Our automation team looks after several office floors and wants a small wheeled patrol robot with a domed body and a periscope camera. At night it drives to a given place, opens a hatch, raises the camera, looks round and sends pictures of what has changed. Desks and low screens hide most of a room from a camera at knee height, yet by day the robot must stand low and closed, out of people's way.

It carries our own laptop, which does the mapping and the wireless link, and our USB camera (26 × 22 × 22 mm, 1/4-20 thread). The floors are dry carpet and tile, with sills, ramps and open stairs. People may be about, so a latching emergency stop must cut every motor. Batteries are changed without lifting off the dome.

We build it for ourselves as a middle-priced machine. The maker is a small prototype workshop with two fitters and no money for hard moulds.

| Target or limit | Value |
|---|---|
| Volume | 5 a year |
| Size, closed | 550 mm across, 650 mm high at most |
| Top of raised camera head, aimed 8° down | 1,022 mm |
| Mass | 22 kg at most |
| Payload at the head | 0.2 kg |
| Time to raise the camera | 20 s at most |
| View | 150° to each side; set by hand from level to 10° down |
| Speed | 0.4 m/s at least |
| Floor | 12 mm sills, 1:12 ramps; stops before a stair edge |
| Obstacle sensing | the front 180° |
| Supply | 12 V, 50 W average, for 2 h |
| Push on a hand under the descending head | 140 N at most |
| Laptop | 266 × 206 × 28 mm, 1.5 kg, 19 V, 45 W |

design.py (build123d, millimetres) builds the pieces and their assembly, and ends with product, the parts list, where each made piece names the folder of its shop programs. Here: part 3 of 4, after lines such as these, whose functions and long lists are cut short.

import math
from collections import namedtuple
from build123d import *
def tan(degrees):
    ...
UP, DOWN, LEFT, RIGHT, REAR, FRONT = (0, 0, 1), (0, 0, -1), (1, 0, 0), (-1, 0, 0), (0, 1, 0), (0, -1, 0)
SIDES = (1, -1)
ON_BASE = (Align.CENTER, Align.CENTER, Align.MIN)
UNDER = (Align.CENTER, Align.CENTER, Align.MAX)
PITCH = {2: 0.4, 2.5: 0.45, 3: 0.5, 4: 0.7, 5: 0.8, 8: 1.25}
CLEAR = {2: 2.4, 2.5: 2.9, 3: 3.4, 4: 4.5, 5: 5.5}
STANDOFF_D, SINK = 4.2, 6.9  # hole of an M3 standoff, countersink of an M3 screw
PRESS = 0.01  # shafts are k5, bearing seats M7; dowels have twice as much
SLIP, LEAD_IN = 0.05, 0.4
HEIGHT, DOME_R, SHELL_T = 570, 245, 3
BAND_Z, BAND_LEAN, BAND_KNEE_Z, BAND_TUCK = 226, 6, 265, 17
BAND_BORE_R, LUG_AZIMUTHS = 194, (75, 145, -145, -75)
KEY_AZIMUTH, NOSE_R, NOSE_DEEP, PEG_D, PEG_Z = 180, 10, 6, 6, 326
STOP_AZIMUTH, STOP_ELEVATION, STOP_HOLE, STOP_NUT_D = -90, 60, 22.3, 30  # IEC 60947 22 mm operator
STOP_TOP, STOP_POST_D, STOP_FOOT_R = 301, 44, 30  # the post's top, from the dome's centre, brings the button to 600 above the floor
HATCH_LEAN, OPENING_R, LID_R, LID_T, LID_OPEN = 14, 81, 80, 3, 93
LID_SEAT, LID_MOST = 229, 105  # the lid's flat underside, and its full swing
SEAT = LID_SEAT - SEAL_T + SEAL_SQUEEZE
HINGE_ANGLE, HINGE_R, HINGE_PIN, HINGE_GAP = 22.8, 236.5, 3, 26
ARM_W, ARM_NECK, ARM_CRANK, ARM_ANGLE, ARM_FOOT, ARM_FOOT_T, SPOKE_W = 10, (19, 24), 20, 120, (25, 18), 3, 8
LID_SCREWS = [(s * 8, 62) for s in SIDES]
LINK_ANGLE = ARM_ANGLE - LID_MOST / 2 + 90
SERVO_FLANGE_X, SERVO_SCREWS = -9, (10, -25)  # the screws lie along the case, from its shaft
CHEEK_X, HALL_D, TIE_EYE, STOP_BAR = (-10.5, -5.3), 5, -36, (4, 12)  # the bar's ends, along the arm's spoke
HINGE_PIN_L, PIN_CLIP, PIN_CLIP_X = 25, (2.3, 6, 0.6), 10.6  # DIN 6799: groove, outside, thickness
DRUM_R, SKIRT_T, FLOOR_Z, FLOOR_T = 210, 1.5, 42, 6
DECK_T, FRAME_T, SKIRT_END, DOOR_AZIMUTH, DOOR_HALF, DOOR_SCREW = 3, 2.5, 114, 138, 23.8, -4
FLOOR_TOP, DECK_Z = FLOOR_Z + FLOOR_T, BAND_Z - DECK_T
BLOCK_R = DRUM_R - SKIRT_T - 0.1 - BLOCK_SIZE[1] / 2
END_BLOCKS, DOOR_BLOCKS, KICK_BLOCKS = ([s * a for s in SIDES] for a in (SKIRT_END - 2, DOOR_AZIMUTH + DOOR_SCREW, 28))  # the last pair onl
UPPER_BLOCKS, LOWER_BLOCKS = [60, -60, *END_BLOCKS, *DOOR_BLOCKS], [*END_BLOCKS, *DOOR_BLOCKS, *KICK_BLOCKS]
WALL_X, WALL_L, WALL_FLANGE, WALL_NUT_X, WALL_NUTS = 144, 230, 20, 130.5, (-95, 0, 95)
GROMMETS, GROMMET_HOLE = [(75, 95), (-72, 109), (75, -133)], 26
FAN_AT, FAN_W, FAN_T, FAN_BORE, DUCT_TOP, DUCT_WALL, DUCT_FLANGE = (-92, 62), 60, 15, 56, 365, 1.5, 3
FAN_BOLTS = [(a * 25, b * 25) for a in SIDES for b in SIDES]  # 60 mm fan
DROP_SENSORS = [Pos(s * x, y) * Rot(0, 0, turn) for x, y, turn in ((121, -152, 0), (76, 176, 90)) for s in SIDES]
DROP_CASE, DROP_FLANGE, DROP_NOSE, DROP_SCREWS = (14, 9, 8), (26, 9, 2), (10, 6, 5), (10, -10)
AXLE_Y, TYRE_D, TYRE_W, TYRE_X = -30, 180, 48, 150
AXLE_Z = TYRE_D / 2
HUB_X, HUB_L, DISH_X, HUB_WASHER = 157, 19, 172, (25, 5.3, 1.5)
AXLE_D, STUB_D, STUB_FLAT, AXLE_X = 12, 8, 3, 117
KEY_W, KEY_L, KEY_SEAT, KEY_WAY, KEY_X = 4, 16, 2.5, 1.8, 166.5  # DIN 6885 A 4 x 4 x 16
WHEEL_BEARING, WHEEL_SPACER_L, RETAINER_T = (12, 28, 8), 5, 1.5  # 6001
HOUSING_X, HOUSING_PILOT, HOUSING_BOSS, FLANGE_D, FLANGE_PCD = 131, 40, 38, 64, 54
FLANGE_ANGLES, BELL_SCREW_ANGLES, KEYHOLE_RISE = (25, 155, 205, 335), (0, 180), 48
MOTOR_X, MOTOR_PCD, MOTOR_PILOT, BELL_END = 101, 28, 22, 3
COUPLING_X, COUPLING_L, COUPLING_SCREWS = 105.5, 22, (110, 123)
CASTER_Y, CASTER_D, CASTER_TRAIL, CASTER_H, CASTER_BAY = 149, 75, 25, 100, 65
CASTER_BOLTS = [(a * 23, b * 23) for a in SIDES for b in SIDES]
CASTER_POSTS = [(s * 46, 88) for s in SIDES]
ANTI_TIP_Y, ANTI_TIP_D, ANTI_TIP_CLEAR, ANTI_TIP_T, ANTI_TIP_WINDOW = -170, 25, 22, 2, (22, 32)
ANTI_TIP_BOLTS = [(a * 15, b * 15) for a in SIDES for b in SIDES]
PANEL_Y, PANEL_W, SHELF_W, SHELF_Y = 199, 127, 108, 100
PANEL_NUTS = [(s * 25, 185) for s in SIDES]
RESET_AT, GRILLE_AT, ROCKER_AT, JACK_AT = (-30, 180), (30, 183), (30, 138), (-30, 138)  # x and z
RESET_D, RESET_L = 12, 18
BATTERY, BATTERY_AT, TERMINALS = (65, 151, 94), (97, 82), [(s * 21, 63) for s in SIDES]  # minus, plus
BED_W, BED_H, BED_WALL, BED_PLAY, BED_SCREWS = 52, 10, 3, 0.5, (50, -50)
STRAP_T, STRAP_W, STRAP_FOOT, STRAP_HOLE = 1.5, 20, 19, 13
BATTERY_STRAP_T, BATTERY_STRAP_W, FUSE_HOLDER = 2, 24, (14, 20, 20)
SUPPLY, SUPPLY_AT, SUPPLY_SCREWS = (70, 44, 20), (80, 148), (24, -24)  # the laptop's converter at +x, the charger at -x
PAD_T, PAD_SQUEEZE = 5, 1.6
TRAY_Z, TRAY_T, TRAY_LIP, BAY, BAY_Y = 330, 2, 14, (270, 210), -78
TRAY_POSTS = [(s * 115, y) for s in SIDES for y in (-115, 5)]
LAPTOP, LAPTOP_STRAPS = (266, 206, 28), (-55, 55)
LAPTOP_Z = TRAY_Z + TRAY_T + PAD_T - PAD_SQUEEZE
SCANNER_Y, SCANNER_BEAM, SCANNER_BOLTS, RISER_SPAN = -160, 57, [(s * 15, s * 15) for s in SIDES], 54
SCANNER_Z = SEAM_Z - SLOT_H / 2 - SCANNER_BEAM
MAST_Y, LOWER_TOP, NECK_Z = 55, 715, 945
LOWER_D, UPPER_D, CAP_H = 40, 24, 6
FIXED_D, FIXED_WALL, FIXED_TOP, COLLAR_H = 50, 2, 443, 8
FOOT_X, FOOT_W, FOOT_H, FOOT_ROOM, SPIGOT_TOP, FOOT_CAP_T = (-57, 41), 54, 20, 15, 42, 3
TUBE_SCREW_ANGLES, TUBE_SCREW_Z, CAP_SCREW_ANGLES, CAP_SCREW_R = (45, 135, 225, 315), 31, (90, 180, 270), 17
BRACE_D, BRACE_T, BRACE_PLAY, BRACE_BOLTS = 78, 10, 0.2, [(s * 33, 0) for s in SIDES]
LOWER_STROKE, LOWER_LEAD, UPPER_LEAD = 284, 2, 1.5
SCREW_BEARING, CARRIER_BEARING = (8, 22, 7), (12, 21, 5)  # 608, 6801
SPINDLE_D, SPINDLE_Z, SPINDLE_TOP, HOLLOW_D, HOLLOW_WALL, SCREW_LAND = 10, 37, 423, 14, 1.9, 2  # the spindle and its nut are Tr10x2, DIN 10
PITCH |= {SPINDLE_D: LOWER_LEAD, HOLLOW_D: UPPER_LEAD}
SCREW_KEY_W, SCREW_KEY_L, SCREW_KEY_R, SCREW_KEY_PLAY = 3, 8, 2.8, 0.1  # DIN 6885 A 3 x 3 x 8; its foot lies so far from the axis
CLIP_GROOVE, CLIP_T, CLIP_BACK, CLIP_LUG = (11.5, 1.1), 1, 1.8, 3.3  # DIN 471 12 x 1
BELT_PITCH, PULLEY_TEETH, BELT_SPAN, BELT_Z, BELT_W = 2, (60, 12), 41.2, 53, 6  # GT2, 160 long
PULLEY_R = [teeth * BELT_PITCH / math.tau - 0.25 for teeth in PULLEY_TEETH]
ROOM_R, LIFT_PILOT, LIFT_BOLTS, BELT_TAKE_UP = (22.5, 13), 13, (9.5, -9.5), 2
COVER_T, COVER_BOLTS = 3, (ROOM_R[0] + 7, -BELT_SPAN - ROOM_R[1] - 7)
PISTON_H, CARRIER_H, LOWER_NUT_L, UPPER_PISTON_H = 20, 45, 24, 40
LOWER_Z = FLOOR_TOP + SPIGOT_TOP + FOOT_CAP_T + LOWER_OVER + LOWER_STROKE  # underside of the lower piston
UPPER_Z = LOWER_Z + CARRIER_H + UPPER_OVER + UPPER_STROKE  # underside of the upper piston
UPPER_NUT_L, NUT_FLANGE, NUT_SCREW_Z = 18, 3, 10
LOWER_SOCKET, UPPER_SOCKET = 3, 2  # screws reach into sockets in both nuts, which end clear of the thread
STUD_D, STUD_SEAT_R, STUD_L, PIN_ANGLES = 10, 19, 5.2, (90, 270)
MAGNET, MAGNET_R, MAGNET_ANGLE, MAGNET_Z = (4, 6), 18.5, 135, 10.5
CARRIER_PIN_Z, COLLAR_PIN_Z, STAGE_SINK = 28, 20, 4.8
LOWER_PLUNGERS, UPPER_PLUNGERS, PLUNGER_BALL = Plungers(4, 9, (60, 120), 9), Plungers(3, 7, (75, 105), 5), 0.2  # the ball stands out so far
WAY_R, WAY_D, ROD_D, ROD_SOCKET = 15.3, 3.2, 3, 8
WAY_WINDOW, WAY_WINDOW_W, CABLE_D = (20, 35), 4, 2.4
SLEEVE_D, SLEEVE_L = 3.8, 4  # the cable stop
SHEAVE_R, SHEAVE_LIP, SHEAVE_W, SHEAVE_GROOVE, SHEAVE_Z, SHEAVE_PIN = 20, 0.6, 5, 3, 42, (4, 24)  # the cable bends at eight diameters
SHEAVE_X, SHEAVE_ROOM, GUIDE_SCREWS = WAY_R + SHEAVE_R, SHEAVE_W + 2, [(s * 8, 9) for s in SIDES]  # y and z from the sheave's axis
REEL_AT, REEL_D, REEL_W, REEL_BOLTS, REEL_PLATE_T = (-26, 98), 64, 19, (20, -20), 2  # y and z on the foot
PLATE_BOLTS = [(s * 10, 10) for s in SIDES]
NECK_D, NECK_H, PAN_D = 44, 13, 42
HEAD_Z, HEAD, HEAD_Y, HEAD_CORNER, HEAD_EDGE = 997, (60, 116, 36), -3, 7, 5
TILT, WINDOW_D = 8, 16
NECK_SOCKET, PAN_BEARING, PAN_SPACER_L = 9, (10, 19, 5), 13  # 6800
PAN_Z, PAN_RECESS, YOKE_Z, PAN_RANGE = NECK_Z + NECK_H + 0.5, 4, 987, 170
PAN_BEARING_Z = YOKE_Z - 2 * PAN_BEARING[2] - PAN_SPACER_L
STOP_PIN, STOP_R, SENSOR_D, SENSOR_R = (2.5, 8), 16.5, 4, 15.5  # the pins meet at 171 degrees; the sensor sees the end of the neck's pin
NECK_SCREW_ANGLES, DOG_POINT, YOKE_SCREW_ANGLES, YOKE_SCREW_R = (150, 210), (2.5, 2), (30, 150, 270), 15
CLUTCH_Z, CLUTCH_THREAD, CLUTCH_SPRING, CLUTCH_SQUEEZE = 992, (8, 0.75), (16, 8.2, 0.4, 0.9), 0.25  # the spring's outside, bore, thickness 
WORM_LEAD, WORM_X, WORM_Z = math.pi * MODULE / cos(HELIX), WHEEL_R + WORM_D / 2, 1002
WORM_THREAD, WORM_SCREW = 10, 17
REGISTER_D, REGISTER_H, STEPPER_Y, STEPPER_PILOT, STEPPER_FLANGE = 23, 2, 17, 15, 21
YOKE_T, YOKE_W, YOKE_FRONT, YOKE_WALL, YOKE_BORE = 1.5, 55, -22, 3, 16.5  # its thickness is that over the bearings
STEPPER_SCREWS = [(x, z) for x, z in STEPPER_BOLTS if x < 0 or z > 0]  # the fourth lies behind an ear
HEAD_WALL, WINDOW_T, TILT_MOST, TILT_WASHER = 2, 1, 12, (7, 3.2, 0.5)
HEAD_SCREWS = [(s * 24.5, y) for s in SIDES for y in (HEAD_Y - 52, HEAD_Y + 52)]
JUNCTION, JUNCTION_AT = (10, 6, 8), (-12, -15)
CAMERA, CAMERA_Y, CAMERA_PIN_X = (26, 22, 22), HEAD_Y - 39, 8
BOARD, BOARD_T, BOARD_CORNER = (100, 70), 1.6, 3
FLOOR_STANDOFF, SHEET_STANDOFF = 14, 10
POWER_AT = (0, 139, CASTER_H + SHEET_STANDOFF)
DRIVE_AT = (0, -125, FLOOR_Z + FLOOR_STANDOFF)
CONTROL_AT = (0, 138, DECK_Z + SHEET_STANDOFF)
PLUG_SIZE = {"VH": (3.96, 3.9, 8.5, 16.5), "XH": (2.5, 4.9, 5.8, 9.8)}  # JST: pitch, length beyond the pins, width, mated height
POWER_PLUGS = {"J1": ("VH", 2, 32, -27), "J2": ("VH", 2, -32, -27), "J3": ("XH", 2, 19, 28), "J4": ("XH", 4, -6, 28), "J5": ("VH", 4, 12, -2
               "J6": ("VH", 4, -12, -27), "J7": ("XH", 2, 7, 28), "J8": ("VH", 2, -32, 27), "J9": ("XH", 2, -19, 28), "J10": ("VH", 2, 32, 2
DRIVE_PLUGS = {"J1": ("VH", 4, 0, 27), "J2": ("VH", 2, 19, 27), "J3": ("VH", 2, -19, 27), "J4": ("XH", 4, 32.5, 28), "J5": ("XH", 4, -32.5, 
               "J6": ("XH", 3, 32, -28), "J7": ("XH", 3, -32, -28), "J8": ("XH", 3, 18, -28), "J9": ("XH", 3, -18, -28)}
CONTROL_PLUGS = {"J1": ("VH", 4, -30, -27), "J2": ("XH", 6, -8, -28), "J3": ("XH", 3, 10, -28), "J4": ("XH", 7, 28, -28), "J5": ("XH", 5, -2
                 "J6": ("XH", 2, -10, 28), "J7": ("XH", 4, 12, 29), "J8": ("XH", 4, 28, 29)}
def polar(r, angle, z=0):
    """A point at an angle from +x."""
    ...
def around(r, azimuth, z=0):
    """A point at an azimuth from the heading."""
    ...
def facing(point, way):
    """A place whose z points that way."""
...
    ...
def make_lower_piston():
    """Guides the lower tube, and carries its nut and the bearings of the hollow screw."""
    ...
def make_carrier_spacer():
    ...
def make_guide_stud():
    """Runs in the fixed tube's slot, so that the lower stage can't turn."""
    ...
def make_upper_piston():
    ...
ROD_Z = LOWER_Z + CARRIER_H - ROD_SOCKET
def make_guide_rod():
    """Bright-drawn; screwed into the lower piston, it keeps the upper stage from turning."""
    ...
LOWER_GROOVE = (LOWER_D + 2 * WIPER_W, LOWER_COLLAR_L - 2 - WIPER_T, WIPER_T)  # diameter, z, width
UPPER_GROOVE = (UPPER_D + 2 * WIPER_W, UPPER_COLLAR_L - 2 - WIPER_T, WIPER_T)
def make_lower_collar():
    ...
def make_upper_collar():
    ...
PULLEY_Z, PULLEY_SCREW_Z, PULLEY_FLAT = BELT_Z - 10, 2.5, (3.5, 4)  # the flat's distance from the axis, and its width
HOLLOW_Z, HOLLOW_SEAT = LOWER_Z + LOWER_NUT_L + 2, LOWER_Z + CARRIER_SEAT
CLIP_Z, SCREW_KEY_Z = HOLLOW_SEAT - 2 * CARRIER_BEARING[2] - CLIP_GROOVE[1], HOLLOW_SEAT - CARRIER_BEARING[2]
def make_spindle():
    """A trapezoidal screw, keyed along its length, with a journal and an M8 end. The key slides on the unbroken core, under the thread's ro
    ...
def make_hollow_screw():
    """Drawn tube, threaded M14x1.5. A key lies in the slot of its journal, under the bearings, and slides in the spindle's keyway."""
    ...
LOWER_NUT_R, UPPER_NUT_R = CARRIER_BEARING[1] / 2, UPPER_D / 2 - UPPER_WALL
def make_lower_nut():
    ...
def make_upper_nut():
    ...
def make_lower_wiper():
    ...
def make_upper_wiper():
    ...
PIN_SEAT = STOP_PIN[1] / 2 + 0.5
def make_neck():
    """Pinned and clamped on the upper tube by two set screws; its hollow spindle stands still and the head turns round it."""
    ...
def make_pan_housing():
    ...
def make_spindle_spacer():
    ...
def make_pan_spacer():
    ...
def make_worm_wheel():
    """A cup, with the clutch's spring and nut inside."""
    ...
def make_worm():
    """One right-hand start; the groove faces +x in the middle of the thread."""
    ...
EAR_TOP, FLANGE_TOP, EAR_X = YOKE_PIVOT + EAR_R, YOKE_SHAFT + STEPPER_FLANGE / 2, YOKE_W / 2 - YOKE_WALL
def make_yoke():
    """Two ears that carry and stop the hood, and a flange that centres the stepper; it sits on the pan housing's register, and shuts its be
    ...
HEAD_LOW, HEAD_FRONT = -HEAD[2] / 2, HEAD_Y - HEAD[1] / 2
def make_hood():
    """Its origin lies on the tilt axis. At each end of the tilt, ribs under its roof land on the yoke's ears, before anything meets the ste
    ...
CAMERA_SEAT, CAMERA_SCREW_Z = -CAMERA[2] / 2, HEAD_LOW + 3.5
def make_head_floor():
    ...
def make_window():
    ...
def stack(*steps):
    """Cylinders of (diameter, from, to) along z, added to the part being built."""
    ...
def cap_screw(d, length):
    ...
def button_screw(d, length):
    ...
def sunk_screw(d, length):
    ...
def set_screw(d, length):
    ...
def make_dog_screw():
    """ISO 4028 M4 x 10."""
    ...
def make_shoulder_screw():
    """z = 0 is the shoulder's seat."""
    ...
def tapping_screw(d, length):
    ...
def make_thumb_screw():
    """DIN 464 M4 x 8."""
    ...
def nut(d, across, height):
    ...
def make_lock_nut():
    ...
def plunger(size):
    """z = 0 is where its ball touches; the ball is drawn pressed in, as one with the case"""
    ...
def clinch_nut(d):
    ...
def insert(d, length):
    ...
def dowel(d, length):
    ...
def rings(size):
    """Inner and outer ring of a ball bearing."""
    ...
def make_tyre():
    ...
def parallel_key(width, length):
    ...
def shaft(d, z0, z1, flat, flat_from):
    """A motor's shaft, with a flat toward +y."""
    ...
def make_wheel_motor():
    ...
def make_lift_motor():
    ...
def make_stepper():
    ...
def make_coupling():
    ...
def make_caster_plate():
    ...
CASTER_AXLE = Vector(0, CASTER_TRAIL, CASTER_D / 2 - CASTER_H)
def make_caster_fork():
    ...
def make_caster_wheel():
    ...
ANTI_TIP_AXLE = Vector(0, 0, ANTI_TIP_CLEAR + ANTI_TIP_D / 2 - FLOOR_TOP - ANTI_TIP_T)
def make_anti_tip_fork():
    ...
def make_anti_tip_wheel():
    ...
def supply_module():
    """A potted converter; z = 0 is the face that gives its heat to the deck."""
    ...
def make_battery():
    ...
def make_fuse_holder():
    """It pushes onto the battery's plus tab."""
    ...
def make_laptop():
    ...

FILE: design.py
SCANNER_HOLES = [tapped((x, y, 0), UP, 3, 6) for x, y in SCANNER_BOLTS]


def make_scanner():
    with BuildPart() as scanner:
        with BuildSketch():
            RectangleRounded(50, 50, 4)
        extrude(amount=41)
        with Locations((0, 0, 41)):
            Cone(21, 19, 29, align=ON_BASE)
        drill(SCANNER_HOLES)
    return scanner.part


def make_stop_button():
    with BuildPart() as button:
        stack((22, -14, 0), (29, 0, 6), (18, 6, 12), (34, 12, 22))
        fillet(button.edges().group_by(Axis.Z)[-1], 6)
    return button.part


def make_stop_contact():
    with BuildPart() as block:
        stack((STOP_NUT_D, -10, 0))
        with Locations((0, 0, -10)):
            Box(28, 20, 24, align=UNDER)
        Cylinder(11, 13, align=UNDER, mode=Mode.SUBTRACT)
    return block.part


def make_reset_button():
    with BuildPart() as button:
        stack((RESET_D - 2, -RESET_L, -10), (RESET_D, -10, 0), (RESET_D + 3, 0, 2), (RESET_D - 3, 2, 4))
    return button.part


def make_rocker():
    with BuildPart() as switch:
        Box(19, 12.7, 11, align=UNDER)
        Box(21, 15, 2, align=ON_BASE)
        extrude(outline([(-8.3, 2), (8.3, 2), (8.3, 5.09), (-8.3, 3)], Plane.XZ), 5, both=True)
        with Locations(*[(s * 3.5, 0, -11) for s in SIDES]):
            Box(0.8, 4.8, 6.1, align=UNDER)
    return switch.part


def make_jack():
    with BuildPart() as jack:
        stack((6.5, -13, -8), (8, -8, 0), (10, 0, 2))
        drill([through((0, 0, 2), DOWN, 5.6, 9)])
        stack((2.1, -7, 0))
    return jack.part


def make_fan():
    with BuildPart() as fan:
        with BuildSketch():
            RectangleRounded(FAN_W, FAN_W, 4)
            add(fan_holes(), mode=Mode.SUBTRACT)
            Circle(13)
            with PolarLocations(20.5, 7):
                Rectangle(17, 3, rotation=20)
        extrude(amount=FAN_T)
    return fan.part


def make_drop_sensor():
    """z = 0 is the underside of its flange; its nose looks down."""
    with BuildPart() as sensor:
        Box(*DROP_FLANGE, align=ON_BASE)
        Box(*DROP_CASE, align=ON_BASE)
        Box(*DROP_NOSE, align=UNDER)
        drill([through((x, 0, 0), UP, CLEAR[3], DROP_FLANGE[2]) for x in DROP_SCREWS])
    return sensor.part


def make_grommet():
    return turned(Turned([(GROMMET_HOLE + 3, 2), (GROMMET_HOLE, 2 + DECK_T), (GROMMET_HOLE + 3, 4 + DECK_T)], [(GROMMET_HOLE - 5, 4 + DECK_T)]))


def plug(family, poles):
    """A keyed JST header with its plug in it."""
    pitch, ends, width, height = PLUG_SIZE[family]
    length = (poles - 1) * pitch + ends
    with BuildPart() as part:
        Box(length, width, 0.7 * height, align=ON_BASE)
        Box(length - 1.6, width - 1.6, height, align=ON_BASE)
        with Locations((0, width / 2 - 0.8, 0)):
            Box(2, 1.6, height - 1, align=ON_BASE)
    return part.part


def make_circlip():
    """Its lugs face +y."""
    groove = CLIP_GROOVE[0] / 2
    with BuildPart() as clip:
        with BuildSketch():
            with Locations((0, -0.4)):
                Circle(groove + CLIP_BACK - 0.4)
            with Locations(*[polar(groove + CLIP_LUG / 2, 90 + s * 20) for s in SIDES]):
                Circle(CLIP_LUG / 2)
                Circle(1.7 / 2, mode=Mode.SUBTRACT)
            Circle(groove, mode=Mode.SUBTRACT)
            Rectangle(2, 4 * groove, align=(Align.CENTER, Align.MIN), mode=Mode.SUBTRACT)
        extrude(amount=CLIP_T)
    return clip.part


def make_hinge_pin():
    groove, _, t = PIN_CLIP
    with BuildPart() as pin:
        with Locations((0, 0, -HINGE_PIN_L / 2)):
            add(dowel(HINGE_PIN - 4 * PRESS, HINGE_PIN_L))
        with Locations(*[(0, 0, s * (PIN_CLIP_X + t / 2)) for s in SIDES]):
            Cylinder(HINGE_PIN, t + SLIP, mode=Mode.SUBTRACT)
            Cylinder(groove / 2, t + SLIP)
    return pin.part


def make_pin_clip():
    """It opens toward +y."""
    groove, outside, t = PIN_CLIP
    with BuildPart() as clip:
        add(disc(outside, groove, t))
        Box(0.84 * groove, outside, t, align=(Align.CENTER, Align.MIN, Align.MIN), mode=Mode.SUBTRACT)
    return clip.part


LARGE_PULLEY_HOLES = [tapped(*radial(8, 90, PULLEY_SCREW_Z), 3, 4.5)]
SMALL_PULLEY_HOLES = [tapped(*radial(5.5, 90, PULLEY_SCREW_Z), 3, 4.6)]
SMALL_PULLEY_Z = BELT_Z + BELT_W + 6.5


def pulley(steps, bore, holes):
    with BuildPart() as part:
        stack(*steps)
        Cylinder(bore / 2, 100, mode=Mode.SUBTRACT)
        drill(holes)
    return part.part


def make_large_pulley():
    """Without flanges: the belt is hooked over the small pulley, and then slides up onto this one."""
    return pulley([(16, 0, 8), (2 * PULLEY_R[0], 8, 18)], SCREW_BEARING[0], LARGE_PULLEY_HOLES)


def make_small_pulley():
    return pulley([(11, 0, 6), (2 * PULLEY_R[1], 6, 13), (11, 13, 14)], 3, SMALL_PULLEY_HOLES)


def make_belt():
    with BuildPart() as belt:
        extrude(belt_loop(*[r + 1 for r in PULLEY_R]), BELT_W, dir=UP)
        extrude(belt_loop(*PULLEY_R), BELT_W, dir=UP, mode=Mode.SUBTRACT)
    return belt.part


REEL_HOLES = [tapped((0, y, 0), UP, 3, 7) for y in REEL_BOLTS]
REEL_MOUTH = REEL_D / 2 - 6


def make_reel():
    """x and y are y and z of the foot; z = 0 is its mounting face."""
    with BuildPart() as reel:
        stack((REEL_D, 0, REEL_W))
        fillet(reel.edges().group_by(Axis.Z)[-1], 2)
        with Locations((-REEL_AT[0], -REEL_MOUTH / 2, 1)):
            Box(10, REEL_MOUTH, REEL_W - 3, align=ON_BASE)
        drill(REEL_HOLES)
    return reel.part


def make_reed_switch():
    with BuildPart() as switch:
        stack((FIXED_D + 1, 4, 10))
        with Locations((FIXED_D / 2 + 3, 0, 0)):
            Box(8, 7, 20)
        Cylinder(FIXED_D / 2, 20, mode=Mode.SUBTRACT)
    return switch.part


def make_servo():
    """z = 0 is the underside of its flange; the case lies toward -y of the shaft."""
    middle = sum(SERVO_SCREWS) / 2
    with BuildPart() as servo:
        with Locations((0, middle, -21)):
            Box(13, 29, 28, align=ON_BASE)
        with Locations((0, middle, 0)):
            Box(13, 40, 2, align=ON_BASE)
        stack((11, 7, 9))
        drill([through((0, 0, 9), DOWN, 5.05, 6), *[through((0, y, 2), DOWN, 2.4, 2) for y in SERVO_SCREWS]])
    return servo.part


HORN_TOP = ARM_W / 2 - SERVO_FLANGE_X
HORN_HOLES = [tapped((ARM_CRANK, 0, HORN_TOP), DOWN, 3, 4.5)]


def make_horn():
    with BuildPart() as horn:
        with BuildSketch(Plane.XY.offset(HORN_TOP)):
            SlotCenterPoint((ARM_CRANK / 2, 0), (ARM_CRANK, 0), 7)
            Circle(6)
        extrude(amount=-4.5)
        stack((5, 3.05, HORN_TOP - 1))
        drill(HORN_HOLES)
    return horn.part


def make_clutch_spring():
    outside, bore, t, height = CLUTCH_SPRING
    with BuildPart() as spring:
        revolve(outline([(outside / 2, 0), (outside / 2, t), (bore / 2, height), (bore / 2, height - t)], Plane.XZ), Axis.Z)
    return spring.part


def make_junction():
    with BuildPart() as junction:
        Box(*JUNCTION[:2], JUNCTION[2] - 2, align=ON_BASE)
        Box(JUNCTION[0] - 1.5, JUNCTION[1] - 1.5, JUNCTION[2], align=ON_BASE)
    return junction.part


def make_camera():
    with BuildPart() as camera:
        Box(*CAMERA)
        fillet(camera.edges().filter_by(Axis.Y), 2)
        with Locations(facing((0, -CAMERA[1] / 2, 0), FRONT)):
            Cylinder(7, 5.5, align=ON_BASE)
        drill([through((0, 0, CAMERA_SEAT), UP, 6.35, 6), through((CAMERA_PIN_X, 0, CAMERA_SEAT), UP, 3, 3)])
    return camera.part


# ======== Where things stand

def on_axle(side, x):
    return Plane(origin=(side * x, AXLE_Y, AXLE_Z), x_dir=(0, side, 0), z_dir=(side, 0, 0)).location

def on_wall(side):
    return Pos(side * WALL_X, AXLE_Y, AXLE_Z) * Rot(0, 0, 90 - side * 90)


def on_mast(z):
    return Pos(0, MAST_Y, z)


def on_panel(at, y=PANEL_Y):
    return Plane(origin=(at[0], y, at[1]), x_dir=LEFT, z_dir=REAR).location


def outward(r, angle, z):
    """A place on the mast that faces away from its axis."""
    return facing(polar(r, angle, z) + Vector(0, MAST_Y, 0), polar(1, angle))


def sunk(sink, d=3):
    """How far a screw's head lies below the mouth of that countersink."""
    return (sink - 2.24 * d) / 2


def on_board(at, plugs, ref):
    return Pos(at) * Pos(*plugs[ref][2:], BOARD_T)


def block_place(azimuth, z):
    return Rot(0, 0, azimuth) * Pos(0, -BLOCK_R, z) * Rot(0, 180 * (z > AXLE_Z), 0)


FLIP = Rot(180, 0, 0)
LID = HATCH * HINGE * Rot(-LID_OPEN, 0, 0) * HINGE.inverse()
LINKAGE = HATCH * HINGE_PLANE.location
EYE = crank(ARM_CRANK, ARM_ANGLE - LID_OPEN)
SERVO = LINKAGE * Pos(SERVO_AT.X, SERVO_AT.Y, SERVO_FLANGE_X)
LIFT_MOTOR = Pos(-BELT_SPAN, MAST_Y, FIXED_Z) * Rot(0, 180, 0)
SMALL_PULLEY = Pos(-BELT_SPAN, MAST_Y, SMALL_PULLEY_Z) * Rot(0, 180, 0)
REEL_PLATE = Pos(FOOT_X[1], MAST_Y, FLOOR_TOP) * Plane.YZ.location
REEL, GUIDE = REEL_PLATE * Pos(*REEL_AT, REEL_PLATE_T), Pos(SHEAVE_X, MAST_Y, FLOOR_TOP + SHEAVE_Z)
ANTI_TIP, FAN = Pos(0, ANTI_TIP_Y, FLOOR_TOP + ANTI_TIP_T), Pos(*FAN_AT, DECK_Z - FAN_T)
STOP_BUTTON_AT, STOP_CONTACT_AT = on_shoulder(STOP_TOP), on_shoulder(STOP_TOP - SHELL_T)
STEPPER = Plane(origin=(WORM_X, MAST_Y + STEPPER_Y, WORM_Z), x_dir=LEFT, z_dir=FRONT).location
WORM_PLACE = Plane(origin=(WORM_X, MAST_Y - WORM_THREAD / 2, WORM_Z), x_dir=RIGHT, z_dir=REAR).location
HOOD = on_mast(HEAD_Z) * Rot(TILT, 0, 0)
REED_ZS = [LOWER_Z + MAGNET_Z + MAGNET[1] / 2 - z for z in (LOWER_STROKE, 0)]
BOARDS = [("Power board", POWER_AT, POWER_PLUGS), ("Drive board", DRIVE_AT, DRIVE_PLUGS), ("Mast board", CONTROL_AT, CONTROL_PLUGS)]
PAN_SENSOR_L, HALL_L = 10, 10


def plugs_of(family, poles):
    """Board and place of each plug of that kind."""
    return [(name, on_board(at, plugs, ref)) for name, at, plugs in BOARDS for ref in plugs if plugs[ref][:2] == (family, poles)]


def plug_top(at, plugs, ref, x=0):
    return (on_board(at, plugs, ref) * Pos(x, 0, PLUG_SIZE[plugs[ref][0]][3])).position


def cable(d, colour, *corners):
    """A cable through (body, point) corners, or points of the frame, rounded at a little over three diameters, or at a radius given third."""
    corners = [(c[0], Vector(c[1]), *c[2:]) if isinstance(c, tuple) and isinstance(c[0], str) else ("frame", Vector(c)) for c in corners]
    ways = [(b[1] - a[1]).normalized() for a, b in zip(corners, corners[1:])]
    points = [(*corners[0], ways[0])]
    for (body, corner, *radius), before, after in zip(corners[1:], ways, ways[1:]):
        cut = (radius[0] if radius else 3.3 * d) * tan(before.get_angle(after) / 2)
        bend = [(body, corner - before * cut, before), (body, corner + after * cut, after)] if cut > 0.05 else [(body, corner, after)]
        points += [point for point in bend if (point[1] - points[-1][1]).length > 0.05]
    points.append((*corners[-1], ways[-1]))
    return {"d": d, "finish": f"{colour} rubber", "through": [[body, [round(v, 2) for v in p], [round(v, 3) for v in way]] for body, p, way in points]}


def over(start, z, *rest):
    """Corners that rise from start to the height z, pass the points in plan, and drop to the last."""
    start, end = Vector(start), Vector(rest[-1])
    return [start, (start.X, start.Y, z), *[(x, y, z) for x, y in rest[:-1]], (end.X, end.Y, z), end]


def named(name, first, last=None):
    """Copies 1 to first, or first to last."""
    return [f"{name}-{k}" for k in (range(1, first + 1) if last is None else range(first, last + 1))]


def put(copies, way=None, travel=40):
    step = {"put": [copies] if isinstance(copies, str) else copies}
    return step | ({"from": [round(v, 4) for v in way], "travel": travel} if way is not None else {})


def each(name, ways, travel=25, first=1):
    """One step a copy, each from its own side."""
    return [put(f"{name}-{first + k}", way, travel) for k, way in enumerate(ways)]


def group(name, *steps):
    return {"group": name, "steps": list(steps)}


def bearing(name, k):
    return [f"{name} inner-{k}", f"{name} outer-{k}"]


def pairs(ones, others, how):
    return [[a, b, how] for a, b in zip(ones, [others] * len(ones) if isinstance(others, str) else others)]


def threads(holes):
    return [{"male": False, "d": h.tap, "pitch": PITCH[h.tap], "from": list(h.at), "to": list(h.at + h.along * h.thread)} for h in holes]


def thread(male, d, pitch, z0, z1):
    return [{"male": male, "d": d, "pitch": pitch, "from": [0, 0, z0], "to": [0, 0, z1]}]


def unit(name, material, finish, grams, **more):
    return {"bought": name, "material": material, "finish": finish, "grams": grams, **more}


def z_of(place):
    return Plane(place).z_dir


def wall_steps(k):
    return [group(f"side {k}", put(f"Side wall-{k}"), put(named("Wall nut", 6 * k - 5, 6 * k - 3), UP, 10), put(named("Wall nut", 6 * k - 2, 6 * k), DOWN, 10)),
            put(f"@side {k}", UP, 190)]


def wheel_steps(k, side):
    """The drive of one wheel goes in from outside, through the keyhole of its side wall; then the wheel goes on."""
    out, back, near, far = (side, 0, 0), (-side, 0, 0), 2 * k - 1, 2 * k
    return [
        group(f"motor {k}", put(f"Motor bell-{k}"), put([f"Wheel motor-{k}", f"Wheel motor shaft-{k}"], back, 30), put(named("Motor screw", 4 * k - 3, 4 * k), out),
              put(f"Coupling-{k}", out), put(f"Coupling screw-{near}", UP)),
        group(f"drive {k}", put(f"Bearing housing-{k}"), put(bearing("Wheel bearing", far), back), put([f"Housing spacer-{k}", f"Axle spacer-{near}"], back),
              put(bearing("Wheel bearing", near), back), put(f"Axle-{k}", back, 70), put(f"Bearing retainer-{k}", back), put(f"@motor {k}", back),
              put(named("Bell screw", near, far), back), put(f"Coupling screw-{far}", UP), put(f"Axle spacer-{far}", out), put(f"Key-{k}", UP)),
        {"put": [f"@drive {k}"], "path": [[0, 0, KEYHOLE_RISE], [side * DRUM_R, 0, 0]]}, put(named("Housing screw", 4 * k - 3, 4 * k), out),
        group(f"wheel {k}", put(f"Hub-{k}"), put(f"Hub bush-{k}", back), put(f"Tyre-{k}", out, 60)), put(f"@wheel {k}", out, 70), put(f"Hub washer-{k}", out),
        put(f"Hub screw-{k}", out),
    ]


def battery_steps(k, side):
    """A battery goes in last, with its strap and fuse, straight through its door and up to the tray's stop."""
    out = around(1, side * DOOR_BLOCKS[0])
    return [
        group(f"battery {k}", put(f"Battery strap-{k}"), put(f"Battery pad-{k}", DOWN, 110), put(f"Battery-{k}", DOWN, 110), put(f"Battery fuse-{k}", UP)),
        put(f"@battery {k}", REAR, 230), put(f"Battery screw-{k}", UP, 15), put(f"Battery door-{k}", out), put(named("Door screw", 2 * k - 1, 2 * k), out),
    ]


def board_steps(name, first):
    plugs = [f"Plug {family}{poles}-{k + 1}" for family, poles in PLUG_KINDS for k, (board, _) in enumerate(plugs_of(family, poles)) if board == name]
    return [group(name.lower(), put(f"{name}-1"), put(plugs, UP, 20)), put(f"@{name.lower()}", UP, 30), put(named("Board screw", first, first + 3), UP, 20)]


PLUG_KINDS = sorted({plugs[ref][:2] for _, _, plugs in BOARDS for ref in plugs})


if __name__ == "__main__":
    wheel_rings, screw_rings, carrier_rings, pan_rings = (rings(size) for size in (WHEEL_BEARING, SCREW_BEARING, CARRIER_BEARING, PAN_BEARING))
    m3x6, m3x8, m3x10 = (button_screw(3, length) for length in (6, 8, 10))
    m4x6, m4x8, m4x10, m4x12, m4x16, m4x30 = (button_screw(4, length) for length in (6, 8, 10, 12, 16, 30))
    m5x8, m5x12, m5x16 = (button_screw(5, length) for length in (8, 12, 16))
    grub3x4, grub3x8, tapping = set_screw(3, 4), set_screw(3, 8), tapping_screw(2.2, 6.5)
    clinch4, insert3, stop_pin = clinch_nut(4), insert(3, 4), dowel(*STOP_PIN)
    lug, block, wall, hub, tyre, axle = make_dome_lug(), make_skirt_block(), make_side_wall(), make_hub(), make_tyre(), make_axle()
    housing, bell, wheel_motor, coupling = make_bearing_housing(), make_motor_bell(), make_wheel_motor(), make_coupling()
    wheel_bearings = [on_axle(s, x) for s in SIDES for x in BEARING_XS]
    screw_bearings = [on_mast(FLOOR_TOP + SEAT_Z + k * SCREW_BEARING[2]) for k in range(2)]
    carrier_bearings = [on_mast(HOLLOW_SEAT - k * CARRIER_BEARING[2]) for k in (1, 2)]
    pan_bearings = [on_mast(z) for z in (PAN_BEARING_Z, YOKE_Z - PAN_BEARING[2])]
    batteries = [Pos(s * BATTERY_AT[0], BATTERY_AT[1], FLOOR_TOP + BED_H) for s in SIDES]
    drop_sensors = [Pos(0, 0, FLOOR_TOP) * place for place in DROP_SENSORS]
    converter, charger = (Pos(s * SUPPLY_AT[0], SUPPLY_AT[1], DECK_Z) for s in SIDES)
    caster, tray = Pos(0, CASTER_Y, CASTER_H), Pos(0, BAY_Y, TRAY_Z + TRAY_T)

    assembly = Compound(children=[
        Pos(0, 0, FLOOR_Z) * make_floor_plate(),  # Floor plate-1
        Pos(0, 0, DECK_Z) * make_deck(),  # Deck-1
        Location() * make_skirt(),  # Skirt-1
        *[block_place(a, z) * block for z, azimuths in ((DECK_Z, UPPER_BLOCKS), (FLOOR_TOP, LOWER_BLOCKS)) for a in azimuths],  # Skirt block
        *[facing(around(DRUM_R, a, z), around(1, a)) * m4x10 for a, z in SKIRT_SCREWS],  # Skirt screw
        Rot(0, 0, DOOR_AZIMUTH) * make_battery_door(),  # Battery door-1
        Rot(0, 0, -DOOR_AZIMUTH) * Pos(0, 0, FLOOR_TOP + DECK_Z) * Rot(0, 180, 0) * make_battery_door(),  # Battery door-2
        *[facing(around(DRUM_R, a, z), around(1, a)) * m4x10 for a in DOOR_BLOCKS for z in SCREW_ZS],  # Door screw
        *[on_wall(s) * wall for s in SIDES],  # Side wall
        *[facing((s * WALL_NUT_X, AXLE_Y + y, z), way) * clinch4 for s in SIDES for z, way in ((FLOOR_TOP + FRAME_T, UP), (DECK_Z - FRAME_T, DOWN)) for y in WALL_NUTS],  # Wall nut
        *[Pos(x, y, FLOOR_Z) * FLIP * m4x12 for x, y, *_ in WALL_BOLTS + [around(BLOCK_R, a) for a in LOWER_BLOCKS]],  # Floor screw
        *[Pos(x, y, BAND_Z) * m4x8 for x, y in WALL_BOLTS + PANEL_NUTS],  # Deck screw
        *[Pos(x, y, DECK_Z) * FLIP * clinch4 for x, y in DECK_NUTS],  # Deck nut
        *[Pos(x, y, DECK_Z - 2) * make_grommet() for x, y in GROMMETS],  # Grommet
        FAN * make_fan(),  # Fan-1
        Pos(*FAN_AT, BAND_Z) * make_air_duct(),  # Air duct-1
        *[Pos(*FAN_AT, BAND_Z + DUCT_FLANGE) * Pos(p) * m4x30 for p in FAN_BOLTS],  # Fan screw
        *[FAN * Pos(p) * FLIP * make_lock_nut() for p in FAN_BOLTS],  # Fan nut
        *[place * make_drop_sensor() for place in drop_sensors],  # Drop sensor
        *[place * Pos(x, 0, DROP_FLANGE[2]) * m3x8 for place in drop_sensors for x in DROP_SCREWS],  # Sensor screw

        *[on_axle(s, HOUSING_X) * housing for s in SIDES],  # Bearing housing
        *[on_axle(s, WALL_X) * Pos(p) * m4x16 for s in SIDES for p in FLANGE_BOLTS],  # Housing screw
        *[place * wheel_rings[0] for place in wheel_bearings],  # Wheel bearing inner
        *[place * wheel_rings[1] for place in wheel_bearings],  # Wheel bearing outer
        *[on_axle(s, HOUSING_X + WHEEL_BEARING[2]) * make_housing_spacer() for s in SIDES],  # Housing spacer
        *[on_axle(s, x + WHEEL_BEARING[2]) * make_axle_spacer() for s in SIDES for x in BEARING_XS],  # Axle spacer
        *[on_axle(s, HOUSING_X - RETAINER_T) * make_bearing_retainer() for s in SIDES],  # Bearing retainer
        *[on_axle(s, MOTOR_X) * bell for s in SIDES],  # Motor bell
        *[on_axle(s, MOTOR_X + BELL_L - BELL_FLANGE) * Pos(p) * FLIP * cap_screw(3, 12) for s in SIDES for p in BELL_BOLTS],  # Bell screw
        *[on_axle(s, MOTOR_X) * wheel_motor for s in SIDES],  # Wheel motor
        *[on_axle(s, MOTOR_X) * shaft(STUB_D, -9.95, 15, STUB_FLAT, 3) for s in SIDES],  # Wheel motor shaft
        *[on_axle(s, MOTOR_X + BELL_END) * Pos(p) * cap_screw(3, 8) for s in SIDES for p in MOTOR_BOLTS],  # Motor screw
        *[on_axle(s, COUPLING_X) * coupling for s in SIDES],  # Coupling
        *[Pos(s * x, AXLE_Y, AXLE_Z + STUB_FLAT + 6) * set_screw(4, 6) for s in SIDES for x in COUPLING_SCREWS],  # Coupling screw
        *[on_axle(s, AXLE_X) * axle for s in SIDES],  # Axle
        *[on_axle(s, KEY_X) * Pos(0, AXLE_D / 2 - KEY_SEAT, 0) * parallel_key(KEY_W, KEY_L) for s in SIDES],  # Key
        *[on_axle(s, HUB_X) * Rot(0, 0, 90) * make_hub_bush() for s in SIDES],  # Hub bush
        *[on_axle(s, TYRE_X) * hub for s in SIDES],  # Hub
        *[on_axle(s, TYRE_X) * tyre for s in SIDES],  # Tyre
        *[on_axle(s, HUB_X + HUB_L) * disc(*HUB_WASHER) for s in SIDES],  # Hub washer
        *[on_axle(s, HUB_X + HUB_L + HUB_WASHER[2]) * cap_screw(5, 12) for s in SIDES],  # Hub screw

        Location() * make_rear_frame(),  # Rear frame-1
        *[Pos(x, y, DECK_Z - FRAME_T) * FLIP * clinch4 for x, y in PANEL_NUTS],  # Panel nut
        *[Pos(x, y, FLOOR_TOP) * make_caster_post() for x, y in CASTER_POSTS],  # Caster post
        *[Pos(x, y, FLOOR_Z) * FLIP * m5x16 for x, y in MAST_BOLTS + CASTER_POSTS],  # Foot screw
        *[Pos(x, y, CASTER_H + FRAME_T) * m5x12 for x, y in CASTER_POSTS],  # Shelf screw
        caster * make_caster_plate(),  # Caster plate-1
        caster * make_caster_fork(),  # Caster fork-1
        caster * facing(CASTER_AXLE, LEFT) * make_caster_wheel(),  # Caster wheel-1
        *[caster * Pos(x, y, FRAME_T) * clinch_nut(5) for x, y in CASTER_BOLTS],  # Caster nut
        *[caster * Pos(x, y, -3) * FLIP * m5x8 for x, y in CASTER_BOLTS],  # Caster screw
        ANTI_TIP * make_anti_tip_fork(),  # Anti-tip fork-1
        ANTI_TIP * facing(ANTI_TIP_AXLE, LEFT) * make_anti_tip_wheel(),  # Anti-tip wheel-1
        *[ANTI_TIP * Pos(x, y) * m4x8 for x, y in ANTI_TIP_BOLTS],  # Anti-tip screw
        on_panel(RESET_AT) * make_reset_button(),  # Reset button-1
        on_panel(RESET_AT, PANEL_Y - FRAME_T - 2.5) * nut(RESET_D, RESET_D + 3, 2.5),  # Reset nut-1
        on_panel(ROCKER_AT) * make_rocker(),  # Main switch-1
        on_panel(JACK_AT) * make_jack(),  # Charge socket-1
        on_panel(JACK_AT, PANEL_Y - FRAME_T - 4) * nut(8, 13, 4),  # Socket nut-1

        *[place * Pos(0, 0, -BED_H) * make_battery_tray() for place in batteries],  # Battery tray
        *[Pos(x, y, FLOOR_TOP + BED_WALL) * m4x8 for x, y in BED_BOLTS],  # Tray screw
        *[place * Pos(0, THUMB_Y, 0) * insert(4, 6) for place in batteries],  # Tray insert
        *[place * make_battery() for place in batteries],  # Battery
        *[place * Pos(0, 0, BATTERY_TOP - PAD_T) * make_battery_pad() for place in batteries],  # Battery pad
        *[place * Rot(0, 0, 90) * make_battery_strap() for place in batteries],  # Battery strap
        *[place * Pos(0, THUMB_Y, BATTERY_STRAP_T) * make_thumb_screw() for place in batteries],  # Battery screw
        *[place * Pos(*TERMINALS[1], BATTERY[2]) * make_fuse_holder() for place in batteries],  # Battery fuse
        converter * supply_module(),  # Laptop converter-1
        charger * supply_module(),  # Charger-1
        *[Pos(x, y, BAND_Z) * m3x8 for x, y in SUPPLY_BOLTS],  # Supply screw
        Pos(POWER_AT) * make_power_board(),  # Power board-1
        Pos(DRIVE_AT) * make_drive_board(),  # Drive board-1
        Pos(CONTROL_AT) * make_mast_board(),  # Mast board-1
        *[Pos(x, y, FLOOR_Z) * disc(STANDOFF_D, 3, FLOOR_STANDOFF) for x, y in board_bolts(DRIVE_AT)],  # Floor standoff
        *[Pos(x, y, at[2] - SHEET_STANDOFF) * disc(STANDOFF_D, 3, SHEET_STANDOFF) for at in (POWER_AT, CONTROL_AT) for x, y in board_bolts(at)],  # Standoff
        *[Pos(x, y, at[2] + BOARD_T) * m3x6 for _, at, _ in BOARDS for x, y in board_bolts(at)],  # Board screw
        *[place * plug("VH", 2) for _, place in plugs_of("VH", 2)],  # Plug VH2
        *[place * plug("VH", 4) for _, place in plugs_of("VH", 4)],  # Plug VH4
        *[place * plug("XH", 2) for _, place in plugs_of("XH", 2)],  # Plug XH2
        *[place * plug("XH", 3) for _, place in plugs_of("XH", 3)],  # Plug XH3
        *[place * plug("XH", 4) for _, place in plugs_of("XH", 4)],  # Plug XH4
        *[place * plug("XH", 5) for _, place in plugs_of("XH", 5)],  # Plug XH5
        *[place * plug("XH", 6) for _, place in plugs_of("XH", 6)],  # Plug XH6
        *[place * plug("XH", 7) for _, place in plugs_of("XH", 7)],  # Plug XH7

        Pos(0, SCANNER_Y, BAND_Z) * make_scanner_riser(),  # Scanner riser-1
        Pos(0, SCANNER_Y, SCANNER_Z) * make_scanner(),  # Scanner-1
        *[Pos(x, SCANNER_Y + y, SCANNER_Z - STRAP_T) * FLIP * m3x6 for x, y in SCANNER_BOLTS],  # Scanner screw
        *[Pos(x, y, BAND_Z + STRAP_T) * m4x8 for x, y in RISER_BOLTS],  # Riser screw
        *[Pos(x, y, BAND_Z) * make_tray_post() for x, y in TRAY_POSTS],  # Tray post
        *[facing((x, y, z), way) * m5x12 for z, way in ((DECK_Z, DOWN), (TRAY_Z + TRAY_T, UP)) for x, y in TRAY_POSTS],  # Post screw
        Pos(0, BAY_Y, TRAY_Z) * make_laptop_tray(),  # Laptop tray-1
        *[tray * Pos(x, y, -TRAY_T) * FLIP * clinch4 for x, y in TRAY_BOLTS],  # Tray nut
        *[tray * Pos(0, y, 0) * make_laptop_pad() for y in LAPTOP_STRAPS],  # Laptop pad
        Pos(0, BAY_Y, LAPTOP_Z) * make_laptop(),  # Laptop-1
        *[tray * Pos(0, y, 0) * make_laptop_strap() for y in LAPTOP_STRAPS],  # Laptop strap
        *[tray * Pos(x, y, STRAP_T) * m4x6 for x, y in TRAY_BOLTS],  # Strap screw

        on_mast(FLOOR_TOP) * make_mast_foot(),  # Mast foot-1
        *[place * screw_rings[0] for place in screw_bearings],  # Screw bearing inner
        *[place * screw_rings[1] for place in screw_bearings],  # Screw bearing outer
        on_mast(FLOOR_TOP + SPIGOT_TOP) * make_foot_cap(),  # Foot cap-1
        *[on_mast(FLOOR_TOP + SPIGOT_TOP) * Pos(h.at - Vector(0, 0, sunk(h.sink))) * sunk_screw(3, 8) for h in FOOT_CAP_HOLES],  # Cap screw
        on_mast(SPINDLE_Z) * make_spindle(),  # Spindle-1
        on_mast(PULLEY_TOP) * make_pulley_spacer(),  # Pulley spacer-1
        on_mast(PULLEY_Z) * make_large_pulley(),  # Large pulley-1
        on_mast(PULLEY_Z - 4) * nut(8, 13, 4),  # Spindle nut-1
        SMALL_PULLEY * make_small_pulley(),  # Small pulley-1
        outward(PULLEY_FLAT[0] + 4, 90, PULLEY_Z + PULLEY_SCREW_Z) * grub3x4,  # Pulley screw-1
        SMALL_PULLEY * facing((0, 1 + 4, PULLEY_SCREW_Z), REAR) * grub3x4,  # Pulley screw-2
        on_mast(BELT_Z) * make_belt(),  # Belt-1
        on_mast(FLOOR_Z) * make_belt_cover(),  # Belt cover-1
        *[Pos(x, MAST_Y, FLOOR_Z - COVER_T) * FLIP * m3x8 for x in COVER_BOLTS],  # Cover screw
        LIFT_MOTOR * make_lift_motor(),  # Lift motor-1
        LIFT_MOTOR * shaft(3, -9.95, 16.5, 1, 2.5),  # Lift motor shaft-1
        *[LIFT_MOTOR * Pos(0, y, FOOT_H - FOOT_ROOM) * cap_screw(2.5, 8) for y in LIFT_BOLTS],  # Lift motor screw
        GUIDE * make_cable_guide(),  # Cable guide-1
        GUIDE * facing((0, -SHEAVE_W / 2, 0), REAR) * make_cable_sheave(),  # Cable sheave-1
        GUIDE * facing((0, -SHEAVE_PIN[1] / 2, 0), REAR) * dowel(*SHEAVE_PIN),  # Sheave pin-1
        *[REEL_PLATE * Pos(y, SHEAVE_Z + z, REEL_PLATE_T) * tapping_screw(2.9, 9.5) for y, z in GUIDE_SCREWS],  # Guide screw
        REEL_PLATE * make_reel_plate(),  # Reel plate-1
        *[REEL_PLATE * Pos(y, z, REEL_PLATE_T) * m4x8 for y, z in PLATE_BOLTS],  # Plate screw
        REEL * make_reel(),  # Cable reel-1
        *[REEL * Pos(0, z, -REEL_PLATE_T) * FLIP * m3x8 for z in REEL_BOLTS],  # Reel screw
        on_mast(FIXED_Z) * make_fixed_tube(),  # Fixed tube-1
        *[outward(FIXED_D / 2, a, FLOOR_TOP + TUBE_SCREW_Z) * m4x8 for a in TUBE_SCREW_ANGLES],  # Tube screw
        on_mast(LOWER_COLLAR_Z) * make_lower_collar(),  # Lower collar-1
        on_mast(LOWER_COLLAR_Z + LOWER_GROOVE[1]) * make_lower_wiper(),  # Lower wiper-1
        *[outward(FIXED_D / 2, a, LOWER_COLLAR_Z + COLLAR_PIN_Z) * cap_screw(2, 4) for a in TUBE_SCREW_ANGLES],  # Collar screw
        *[outward(LOWER_D / 2, a, LOWER_COLLAR_Z + LOWER_PLUNGERS.z) * plunger(LOWER_PLUNGERS) for a in LOWER_PLUNGERS.angles],  # Lower plunger
        on_mast(BAND_Z) * make_mast_brace(),  # Mast brace-1
        *[on_mast(BAND_Z + BRACE_T) * Pos(p) * cap_screw(4, 16) for p in BRACE_BOLTS],  # Brace screw
        *[on_mast(z) * Rot(0, 0, MAGNET_ANGLE) * make_reed_switch() for z in REED_ZS],  # Reed switch

        on_mast(LOWER_Z) * make_lower_piston(),  # Lower piston-1
        on_mast(LOWER_Z) * make_lower_nut(),  # Lower nut-1
        outward(LOWER_NUT_R - LOWER_SOCKET + 12, PIN_ANGLES[1], LOWER_Z + NUT_SCREW_Z) * set_screw(3, 12),  # Nut screw-1
        on_mast(LOWER_Z + LOWER_NUT_L) * make_carrier_spacer(),  # Carrier spacer-1
        *[place * carrier_rings[0] for place in carrier_bearings],  # Carrier bearing inner
        *[place * carrier_rings[1] for place in carrier_bearings],  # Carrier bearing outer
        on_mast(HOLLOW_Z) * make_hollow_screw(),  # Hollow screw-1
        on_mast(SCREW_KEY_Z) * Pos(0, SCREW_KEY_R, 0) * parallel_key(SCREW_KEY_W, SCREW_KEY_L),  # Screw key-1
        on_mast(CLIP_Z) * make_circlip(),  # Circlip-1

        outward(STUD_SEAT_R, PIN_ANGLES[0], LOWER_Z + NUT_SCREW_Z) * make_guide_stud(),  # Guide stud-1
        outward(STUD_SEAT_R + STUD_L - sunk(SINK), PIN_ANGLES[0], LOWER_Z + NUT_SCREW_Z) * sunk_screw(3, 16),  # Stud screw-1
        on_mast(LOWER_Z + MAGNET_Z) * Pos(polar(MAGNET_R, MAGNET_ANGLE)) * turned(Turned([MAGNET], edge=0.15)),  # Mast magnet-1
        on_mast(LOWER_Z + MAGNET_Z - 10) * Pos(polar(MAGNET_R, MAGNET_ANGLE)) * FLIP * set_screw(5, 10),  # Magnet screw-1
        on_mast(ROD_Z) * Pos(-WAY_R, 0, 0) * make_guide_rod(),  # Guide rod-1
        on_mast(LOWER_TUBE_Z) * make_lower_tube(),  # Lower tube-1
        on_mast(UPPER_COLLAR_Z) * make_upper_collar(),  # Upper collar-1
        on_mast(UPPER_COLLAR_Z + UPPER_GROOVE[1]) * make_upper_wiper(),  # Upper wiper-1
        *[outward(UPPER_D / 2, a, UPPER_COLLAR_Z + UPPER_PLUNGERS.z) * plunger(UPPER_PLUNGERS) for a in UPPER_PLUNGERS.angles],  # Upper plunger
        *[outward(LOWER_D / 2 - sunk(STAGE_SINK, 2), a, z) * sunk_screw(2, 6) for z in STAGE_SCREW_ZS for a in TUBE_SCREW_ANGLES],  # Stage screw
        on_mast(UPPER_Z) * make_upper_piston(),  # Upper piston-1
        on_mast(UPPER_Z) * make_upper_nut(),  # Upper nut-1
        on_mast(UPPER_TUBE_Z) * make_upper_tube(),  # Upper tube-1
        *[outward(UPPER_NUT_R - UPPER_SOCKET + 8, a, UPPER_Z + NUT_SCREW_Z) * grub3x8 for a in PIN_ANGLES],  # Piston screw
        on_mast(LINER_Z) * make_tube_liner(),  # Tube liner-1
        on_mast(LINER_Z + LINER_L - SLEEVE_L) * disc(SLEEVE_D, CABLE_D, SLEEVE_L),  # Cable stop-1

        on_mast(NECK_Z) * make_neck(),  # Neck-1
        *[outward(UPPER_D / 2 + 8, a, NECK_Z + NECK_SOCKET / 2) * make_dog_screw() for a in NECK_SCREW_ANGLES],  # Neck screw
        on_mast(NECK_Z + NECK_H - PIN_SEAT) * Pos(0, STOP_R, 0) * stop_pin,  # Stop pin-1
        on_mast(PAN_Z + PAN_RECESS + PIN_SEAT) * Pos(0, -STOP_R, 0) * FLIP * stop_pin,  # Stop pin-2
        on_mast(PAN_Z) * make_pan_housing(),  # Pan housing-1
        *[place * pan_rings[0] for place in pan_bearings],  # Pan bearing inner
        *[place * pan_rings[1] for place in pan_bearings],  # Pan bearing outer
        on_mast(PAN_BEARING_Z + PAN_BEARING[2]) * make_spindle_spacer(),  # Spindle spacer-1
        on_mast(PAN_BEARING_Z + PAN_BEARING[2]) * make_pan_spacer(),  # Pan spacer-1
        on_mast(PAN_Z + PAN_RECESS) * Pos(0, SENSOR_R, 0) * disc(SENSOR_D, 0, PAN_SENSOR_L),  # Home sensor-1
        on_mast(YOKE_Z) * make_yoke(),  # Yoke-1
        *[on_mast(YOKE_Z + YOKE_T) * Pos(polar(YOKE_SCREW_R, a)) * m3x10 for a in YOKE_SCREW_ANGLES],  # Yoke screw
        on_mast(YOKE_Z + YOKE_T) * Pos(JUNCTION_AT) * make_junction(),  # Head plug-1
        on_mast(YOKE_Z) * make_worm_wheel(),  # Worm wheel-1
        on_mast(CLUTCH_Z) * make_clutch_spring(),  # Clutch spring-1
        on_mast(CLUTCH_Z + CLUTCH_SPRING[3] - CLUTCH_SQUEEZE) * nut(CLUTCH_THREAD[0], 13, 4),  # Clutch nut-1
        WORM_PLACE * make_worm(),  # Worm-1
        WORM_PLACE * facing((0, 1.5 + 4, WORM_SCREW), REAR) * grub3x4,  # Worm screw-1
        STEPPER * make_stepper(),  # Stepper-1
        STEPPER * shaft(4, -9.95, 21, 1.5, 2),  # Stepper shaft-1
        *[STEPPER * Pos(x, y, YOKE_WALL) * cap_screw(2, 6) for x, y in STEPPER_SCREWS],  # Stepper screw
        *[on_mast(HEAD_Z) * facing((s * EAR_X, 0, 0), (-s, 0, 0)) * clinch_nut(3) for s in SIDES],  # Tilt nut
        *[on_mast(HEAD_Z) * facing((s * HEAD[0] / 2, 0, 0), (s, 0, 0)) * disc(*TILT_WASHER) for s in SIDES],  # Tilt washer
        *[on_mast(HEAD_Z) * facing((s * (HEAD[0] / 2 + TILT_WASHER[2]), 0, 0), (s, 0, 0)) * m3x8 for s in SIDES],  # Tilt screw
        HOOD * make_hood(),  # Hood-1
        HOOD * make_head_floor(),  # Head floor-1
        *[HOOD * Pos(x, y, HEAD_LOW) * FLIP * tapping for x, y in HEAD_SCREWS],  # Head screw
        HOOD * facing((0, HEAD_FRONT, 0), REAR) * make_window(),  # Window-1
        HOOD * Pos(0, CAMERA_Y, 0) * make_camera(),  # Camera-1
        HOOD * Pos(0, CAMERA_Y, CAMERA_SCREW_Z) * FLIP * button_screw(6.35, 8),  # Camera screw-1

        Location() * make_band(),  # Band-1
        *[Pos(p.X, p.Y, BAND_Z + SHELL_T) * m4x12 for p in BAND_BOLTS],  # Band screw
        Location() * make_dome(),  # Dome-1
        *[Rot(0, 0, a) * lug for a in LUG_AZIMUTHS],  # Dome lug
        *[facing(*lug_seat(a, SHELL_T + 2 * SLIP)) * insert(4, 6) for a in LUG_AZIMUTHS],  # Lug insert
        *[facing(*lug_seat(a)) * m4x10 for a in LUG_AZIMUTHS],  # Dome screw
        Rot(0, 0, KEY_AZIMUTH) * make_dome_key(),  # Dome key-1
        on_shoulder(0) * make_stop_post(),  # Stop post-1
        STOP_BUTTON_AT * make_stop_button(),  # Stop button-1
        STOP_CONTACT_AT * make_stop_contact(),  # Stop contact-1
        HATCH * make_hatch_frame(),  # Hatch frame-1
        HATCH * Pos(0, 0, SEAT) * make_hatch_seal(),  # Hatch seal-1
        LINKAGE * make_hinge_pin(),  # Hinge pin-1
        *[LINKAGE * Rot(0, 90 - 90 * s, 0) * Pos(0, 0, PIN_CLIP_X) * make_pin_clip() for s in SIDES],  # Pin clip
        *[LINKAGE * Pos(crank(ARM_CRANK, a)) * Pos(0, 0, CHEEK_X[1] - HALL_L) * disc(HALL_D, 0, HALL_L) for a in HALL_ANGLES],  # Hall switch
        LID * ARM * make_hinge_arm(),  # Hinge arm-1
        LID * make_lid(),  # Lid-1
        *[LID * Pos(x, y, LID_SEAT) * FLIP * insert3 for x, y in LID_SCREWS],  # Lid insert
        *[LID * Pos(x, y, LID_SEAT - ARM_FOOT_T) * FLIP * m3x8 for x, y in LID_SCREWS],  # Lid screw
        LINKAGE * Pos(EYE.X, EYE.Y, -ARM_W / 2) * turned(Turned([(4, 2)], edge=0.15)),  # Hatch magnet-1
        LINKAGE * Pos(EYE.X, EYE.Y, ARM_W / 2 + 0.25) * Rot(0, 0, 180 + LINK_ANGLE) * make_hatch_link(),  # Hatch link-1
        *[LINKAGE * Pos(p.X, p.Y, ARM_W / 2) * make_shoulder_screw() for p in (EYE, EYE + SERVO_AT)],  # Link screw
        SERVO * make_servo(),  # Servo-1
        SERVO * Rot(0, 0, 180 + ARM_ANGLE - LID_OPEN) * make_horn(),  # Servo horn-1
        *[SERVO * Pos(0, y, 2) * tapping for y in SERVO_SCREWS],  # Servo screw
    ])

    AL, SHEET, POM, NYLON = "aluminium 6061-T6", "aluminium 5052-H32", "acetal (POM)", "PA12"
    SILVER, BLUE, GREY, CHAMPAGNE = "#cfd4d8 paint", "#2f5fa0 paint", "#b4b9ba paint", "#cdbfa9 aluminium"
    WHEEL_MOTOR = "DC gear motor 36 mm 12 V 20 W, 100:1, with 500-count encoder"
    LIFT, PAN_MOTOR = "DC motor 28 mm 12 V 15 W with encoder", "stepper motor NEMA 8, 12 V 0.2 A, 18 mNm"
    STOP_BUTTON = "emergency stop button 22 mm, latching, with ring nut and two normally closed contacts"
    RESET_BUTTON, FIXED_CASTOR = "push button 12 mm, momentary, 3 A, with nut", "fixed castor 25 mm, 28 high, 20 kg"
    CASTER, HATCH_SERVO = "swivel castor 75 mm, 40 kg", "metal-geared servo 5 V 0.45 Nm with sprung horn"
    CABLE_REEL = ("spring cable reel with a 12-way slip ring rated for USB 2.0 at 480 Mbit/s, 0.6 m of pull-out and 0.6 m of free tail; "
                  "2.4 mm FEP cable with a screened 90 ohm twisted pair, 2 cores AWG 28 and 7 cores AWG 34")

    standard = {
        "ISO7380 M3x6": ["Board screw", "Scanner screw"], "ISO7380 M3x8": ["Supply screw", "Reel screw", "Tilt screw", "Lid screw", "Cover screw", "Sensor screw"],
        "ISO7380 M3x10": ["Yoke screw"], "ISO7380 M4x6": ["Strap screw"], "ISO7380 M4x30": ["Fan screw"], "ISO4762 M3x12": ["Bell screw"],
        "ISO7380 M4x8": ["Deck screw", "Riser screw", "Plate screw", "Tube screw", "Tray screw", "Anti-tip screw"],
        "ISO7380 M4x10": ["Skirt screw", "Door screw", "Dome screw"], "ISO7380 M4x12": ["Floor screw", "Band screw"], "ISO7380 M4x16": ["Housing screw"],
        "ISO7380 M5x8": ["Caster screw"], "ISO7380 M5x12": ["Shelf screw", "Post screw"], "ISO7380 M5x16": ["Foot screw"],
        "ISO4762 M2x4": ["Collar screw"], "ISO4762 M2x6": ["Stepper screw"], "ISO4762 M2.5x8": ["Lift motor screw"], "ISO4762 M3x8": ["Motor screw"],
        "ISO4762 M4x16": ["Brace screw"], "ISO4762 M5x12": ["Hub screw"], "TAPPING 2.2x6.5": ["Head screw", "Servo screw"], "TAPPING 2.9x9.5": ["Guide screw"],
        "ISO10642 M2x6": ["Stage screw"], "ISO10642 M3x8": ["Cap screw"], "ISO10642 M3x16": ["Stud screw"],
        "ISO4026 M3x4": ["Pulley screw", "Worm screw"], "ISO4026 M3x8": ["Piston screw"], "ISO4026 M3x12": ["Nut screw"], "ISO4026 M4x6": ["Coupling screw"],
        "ISO4026 M5x10": ["Magnet screw"], "ISO10511 M4": ["Fan nut"], "ISO4035 M8": ["Spindle nut"], "ISO4035 M8x1": ["Socket nut"], "ISO4035 M8x0.75": ["Clutch nut"],
        "ISO7089 M3": ["Tilt washer"], "CLINCH M3": ["Tilt nut"], "CLINCH M4": ["Wall nut", "Panel nut", "Deck nut", "Tray nut"],
        "CLINCH M5": ["Caster nut"], "STANDOFF M3x10": ["Standoff"], "STANDOFF M3x14": ["Floor standoff"], "INSERT M3x4": ["Lid insert"],
        "INSERT M4x6": ["Lug insert", "Tray insert"], "ISO2338 4x24": ["Sheave pin"], "DIN6799 2.3": ["Pin clip"], "MAGNET 4x6": ["Mast magnet"],
        "MAGNET 4x2": ["Hatch magnet"], "SWITCH rocker": ["Main switch"],
        "JACK 5.5x2.1": ["Charge socket"], "BEARING 6001": ["Wheel bearing inner", "Wheel bearing outer"], "BEARING 608": ["Screw bearing inner", "Screw bearing outer"],
        "BEARING 6801": ["Carrier bearing inner", "Carrier bearing outer"], "BEARING 6800": ["Pan bearing inner", "Pan bearing outer"],
    }
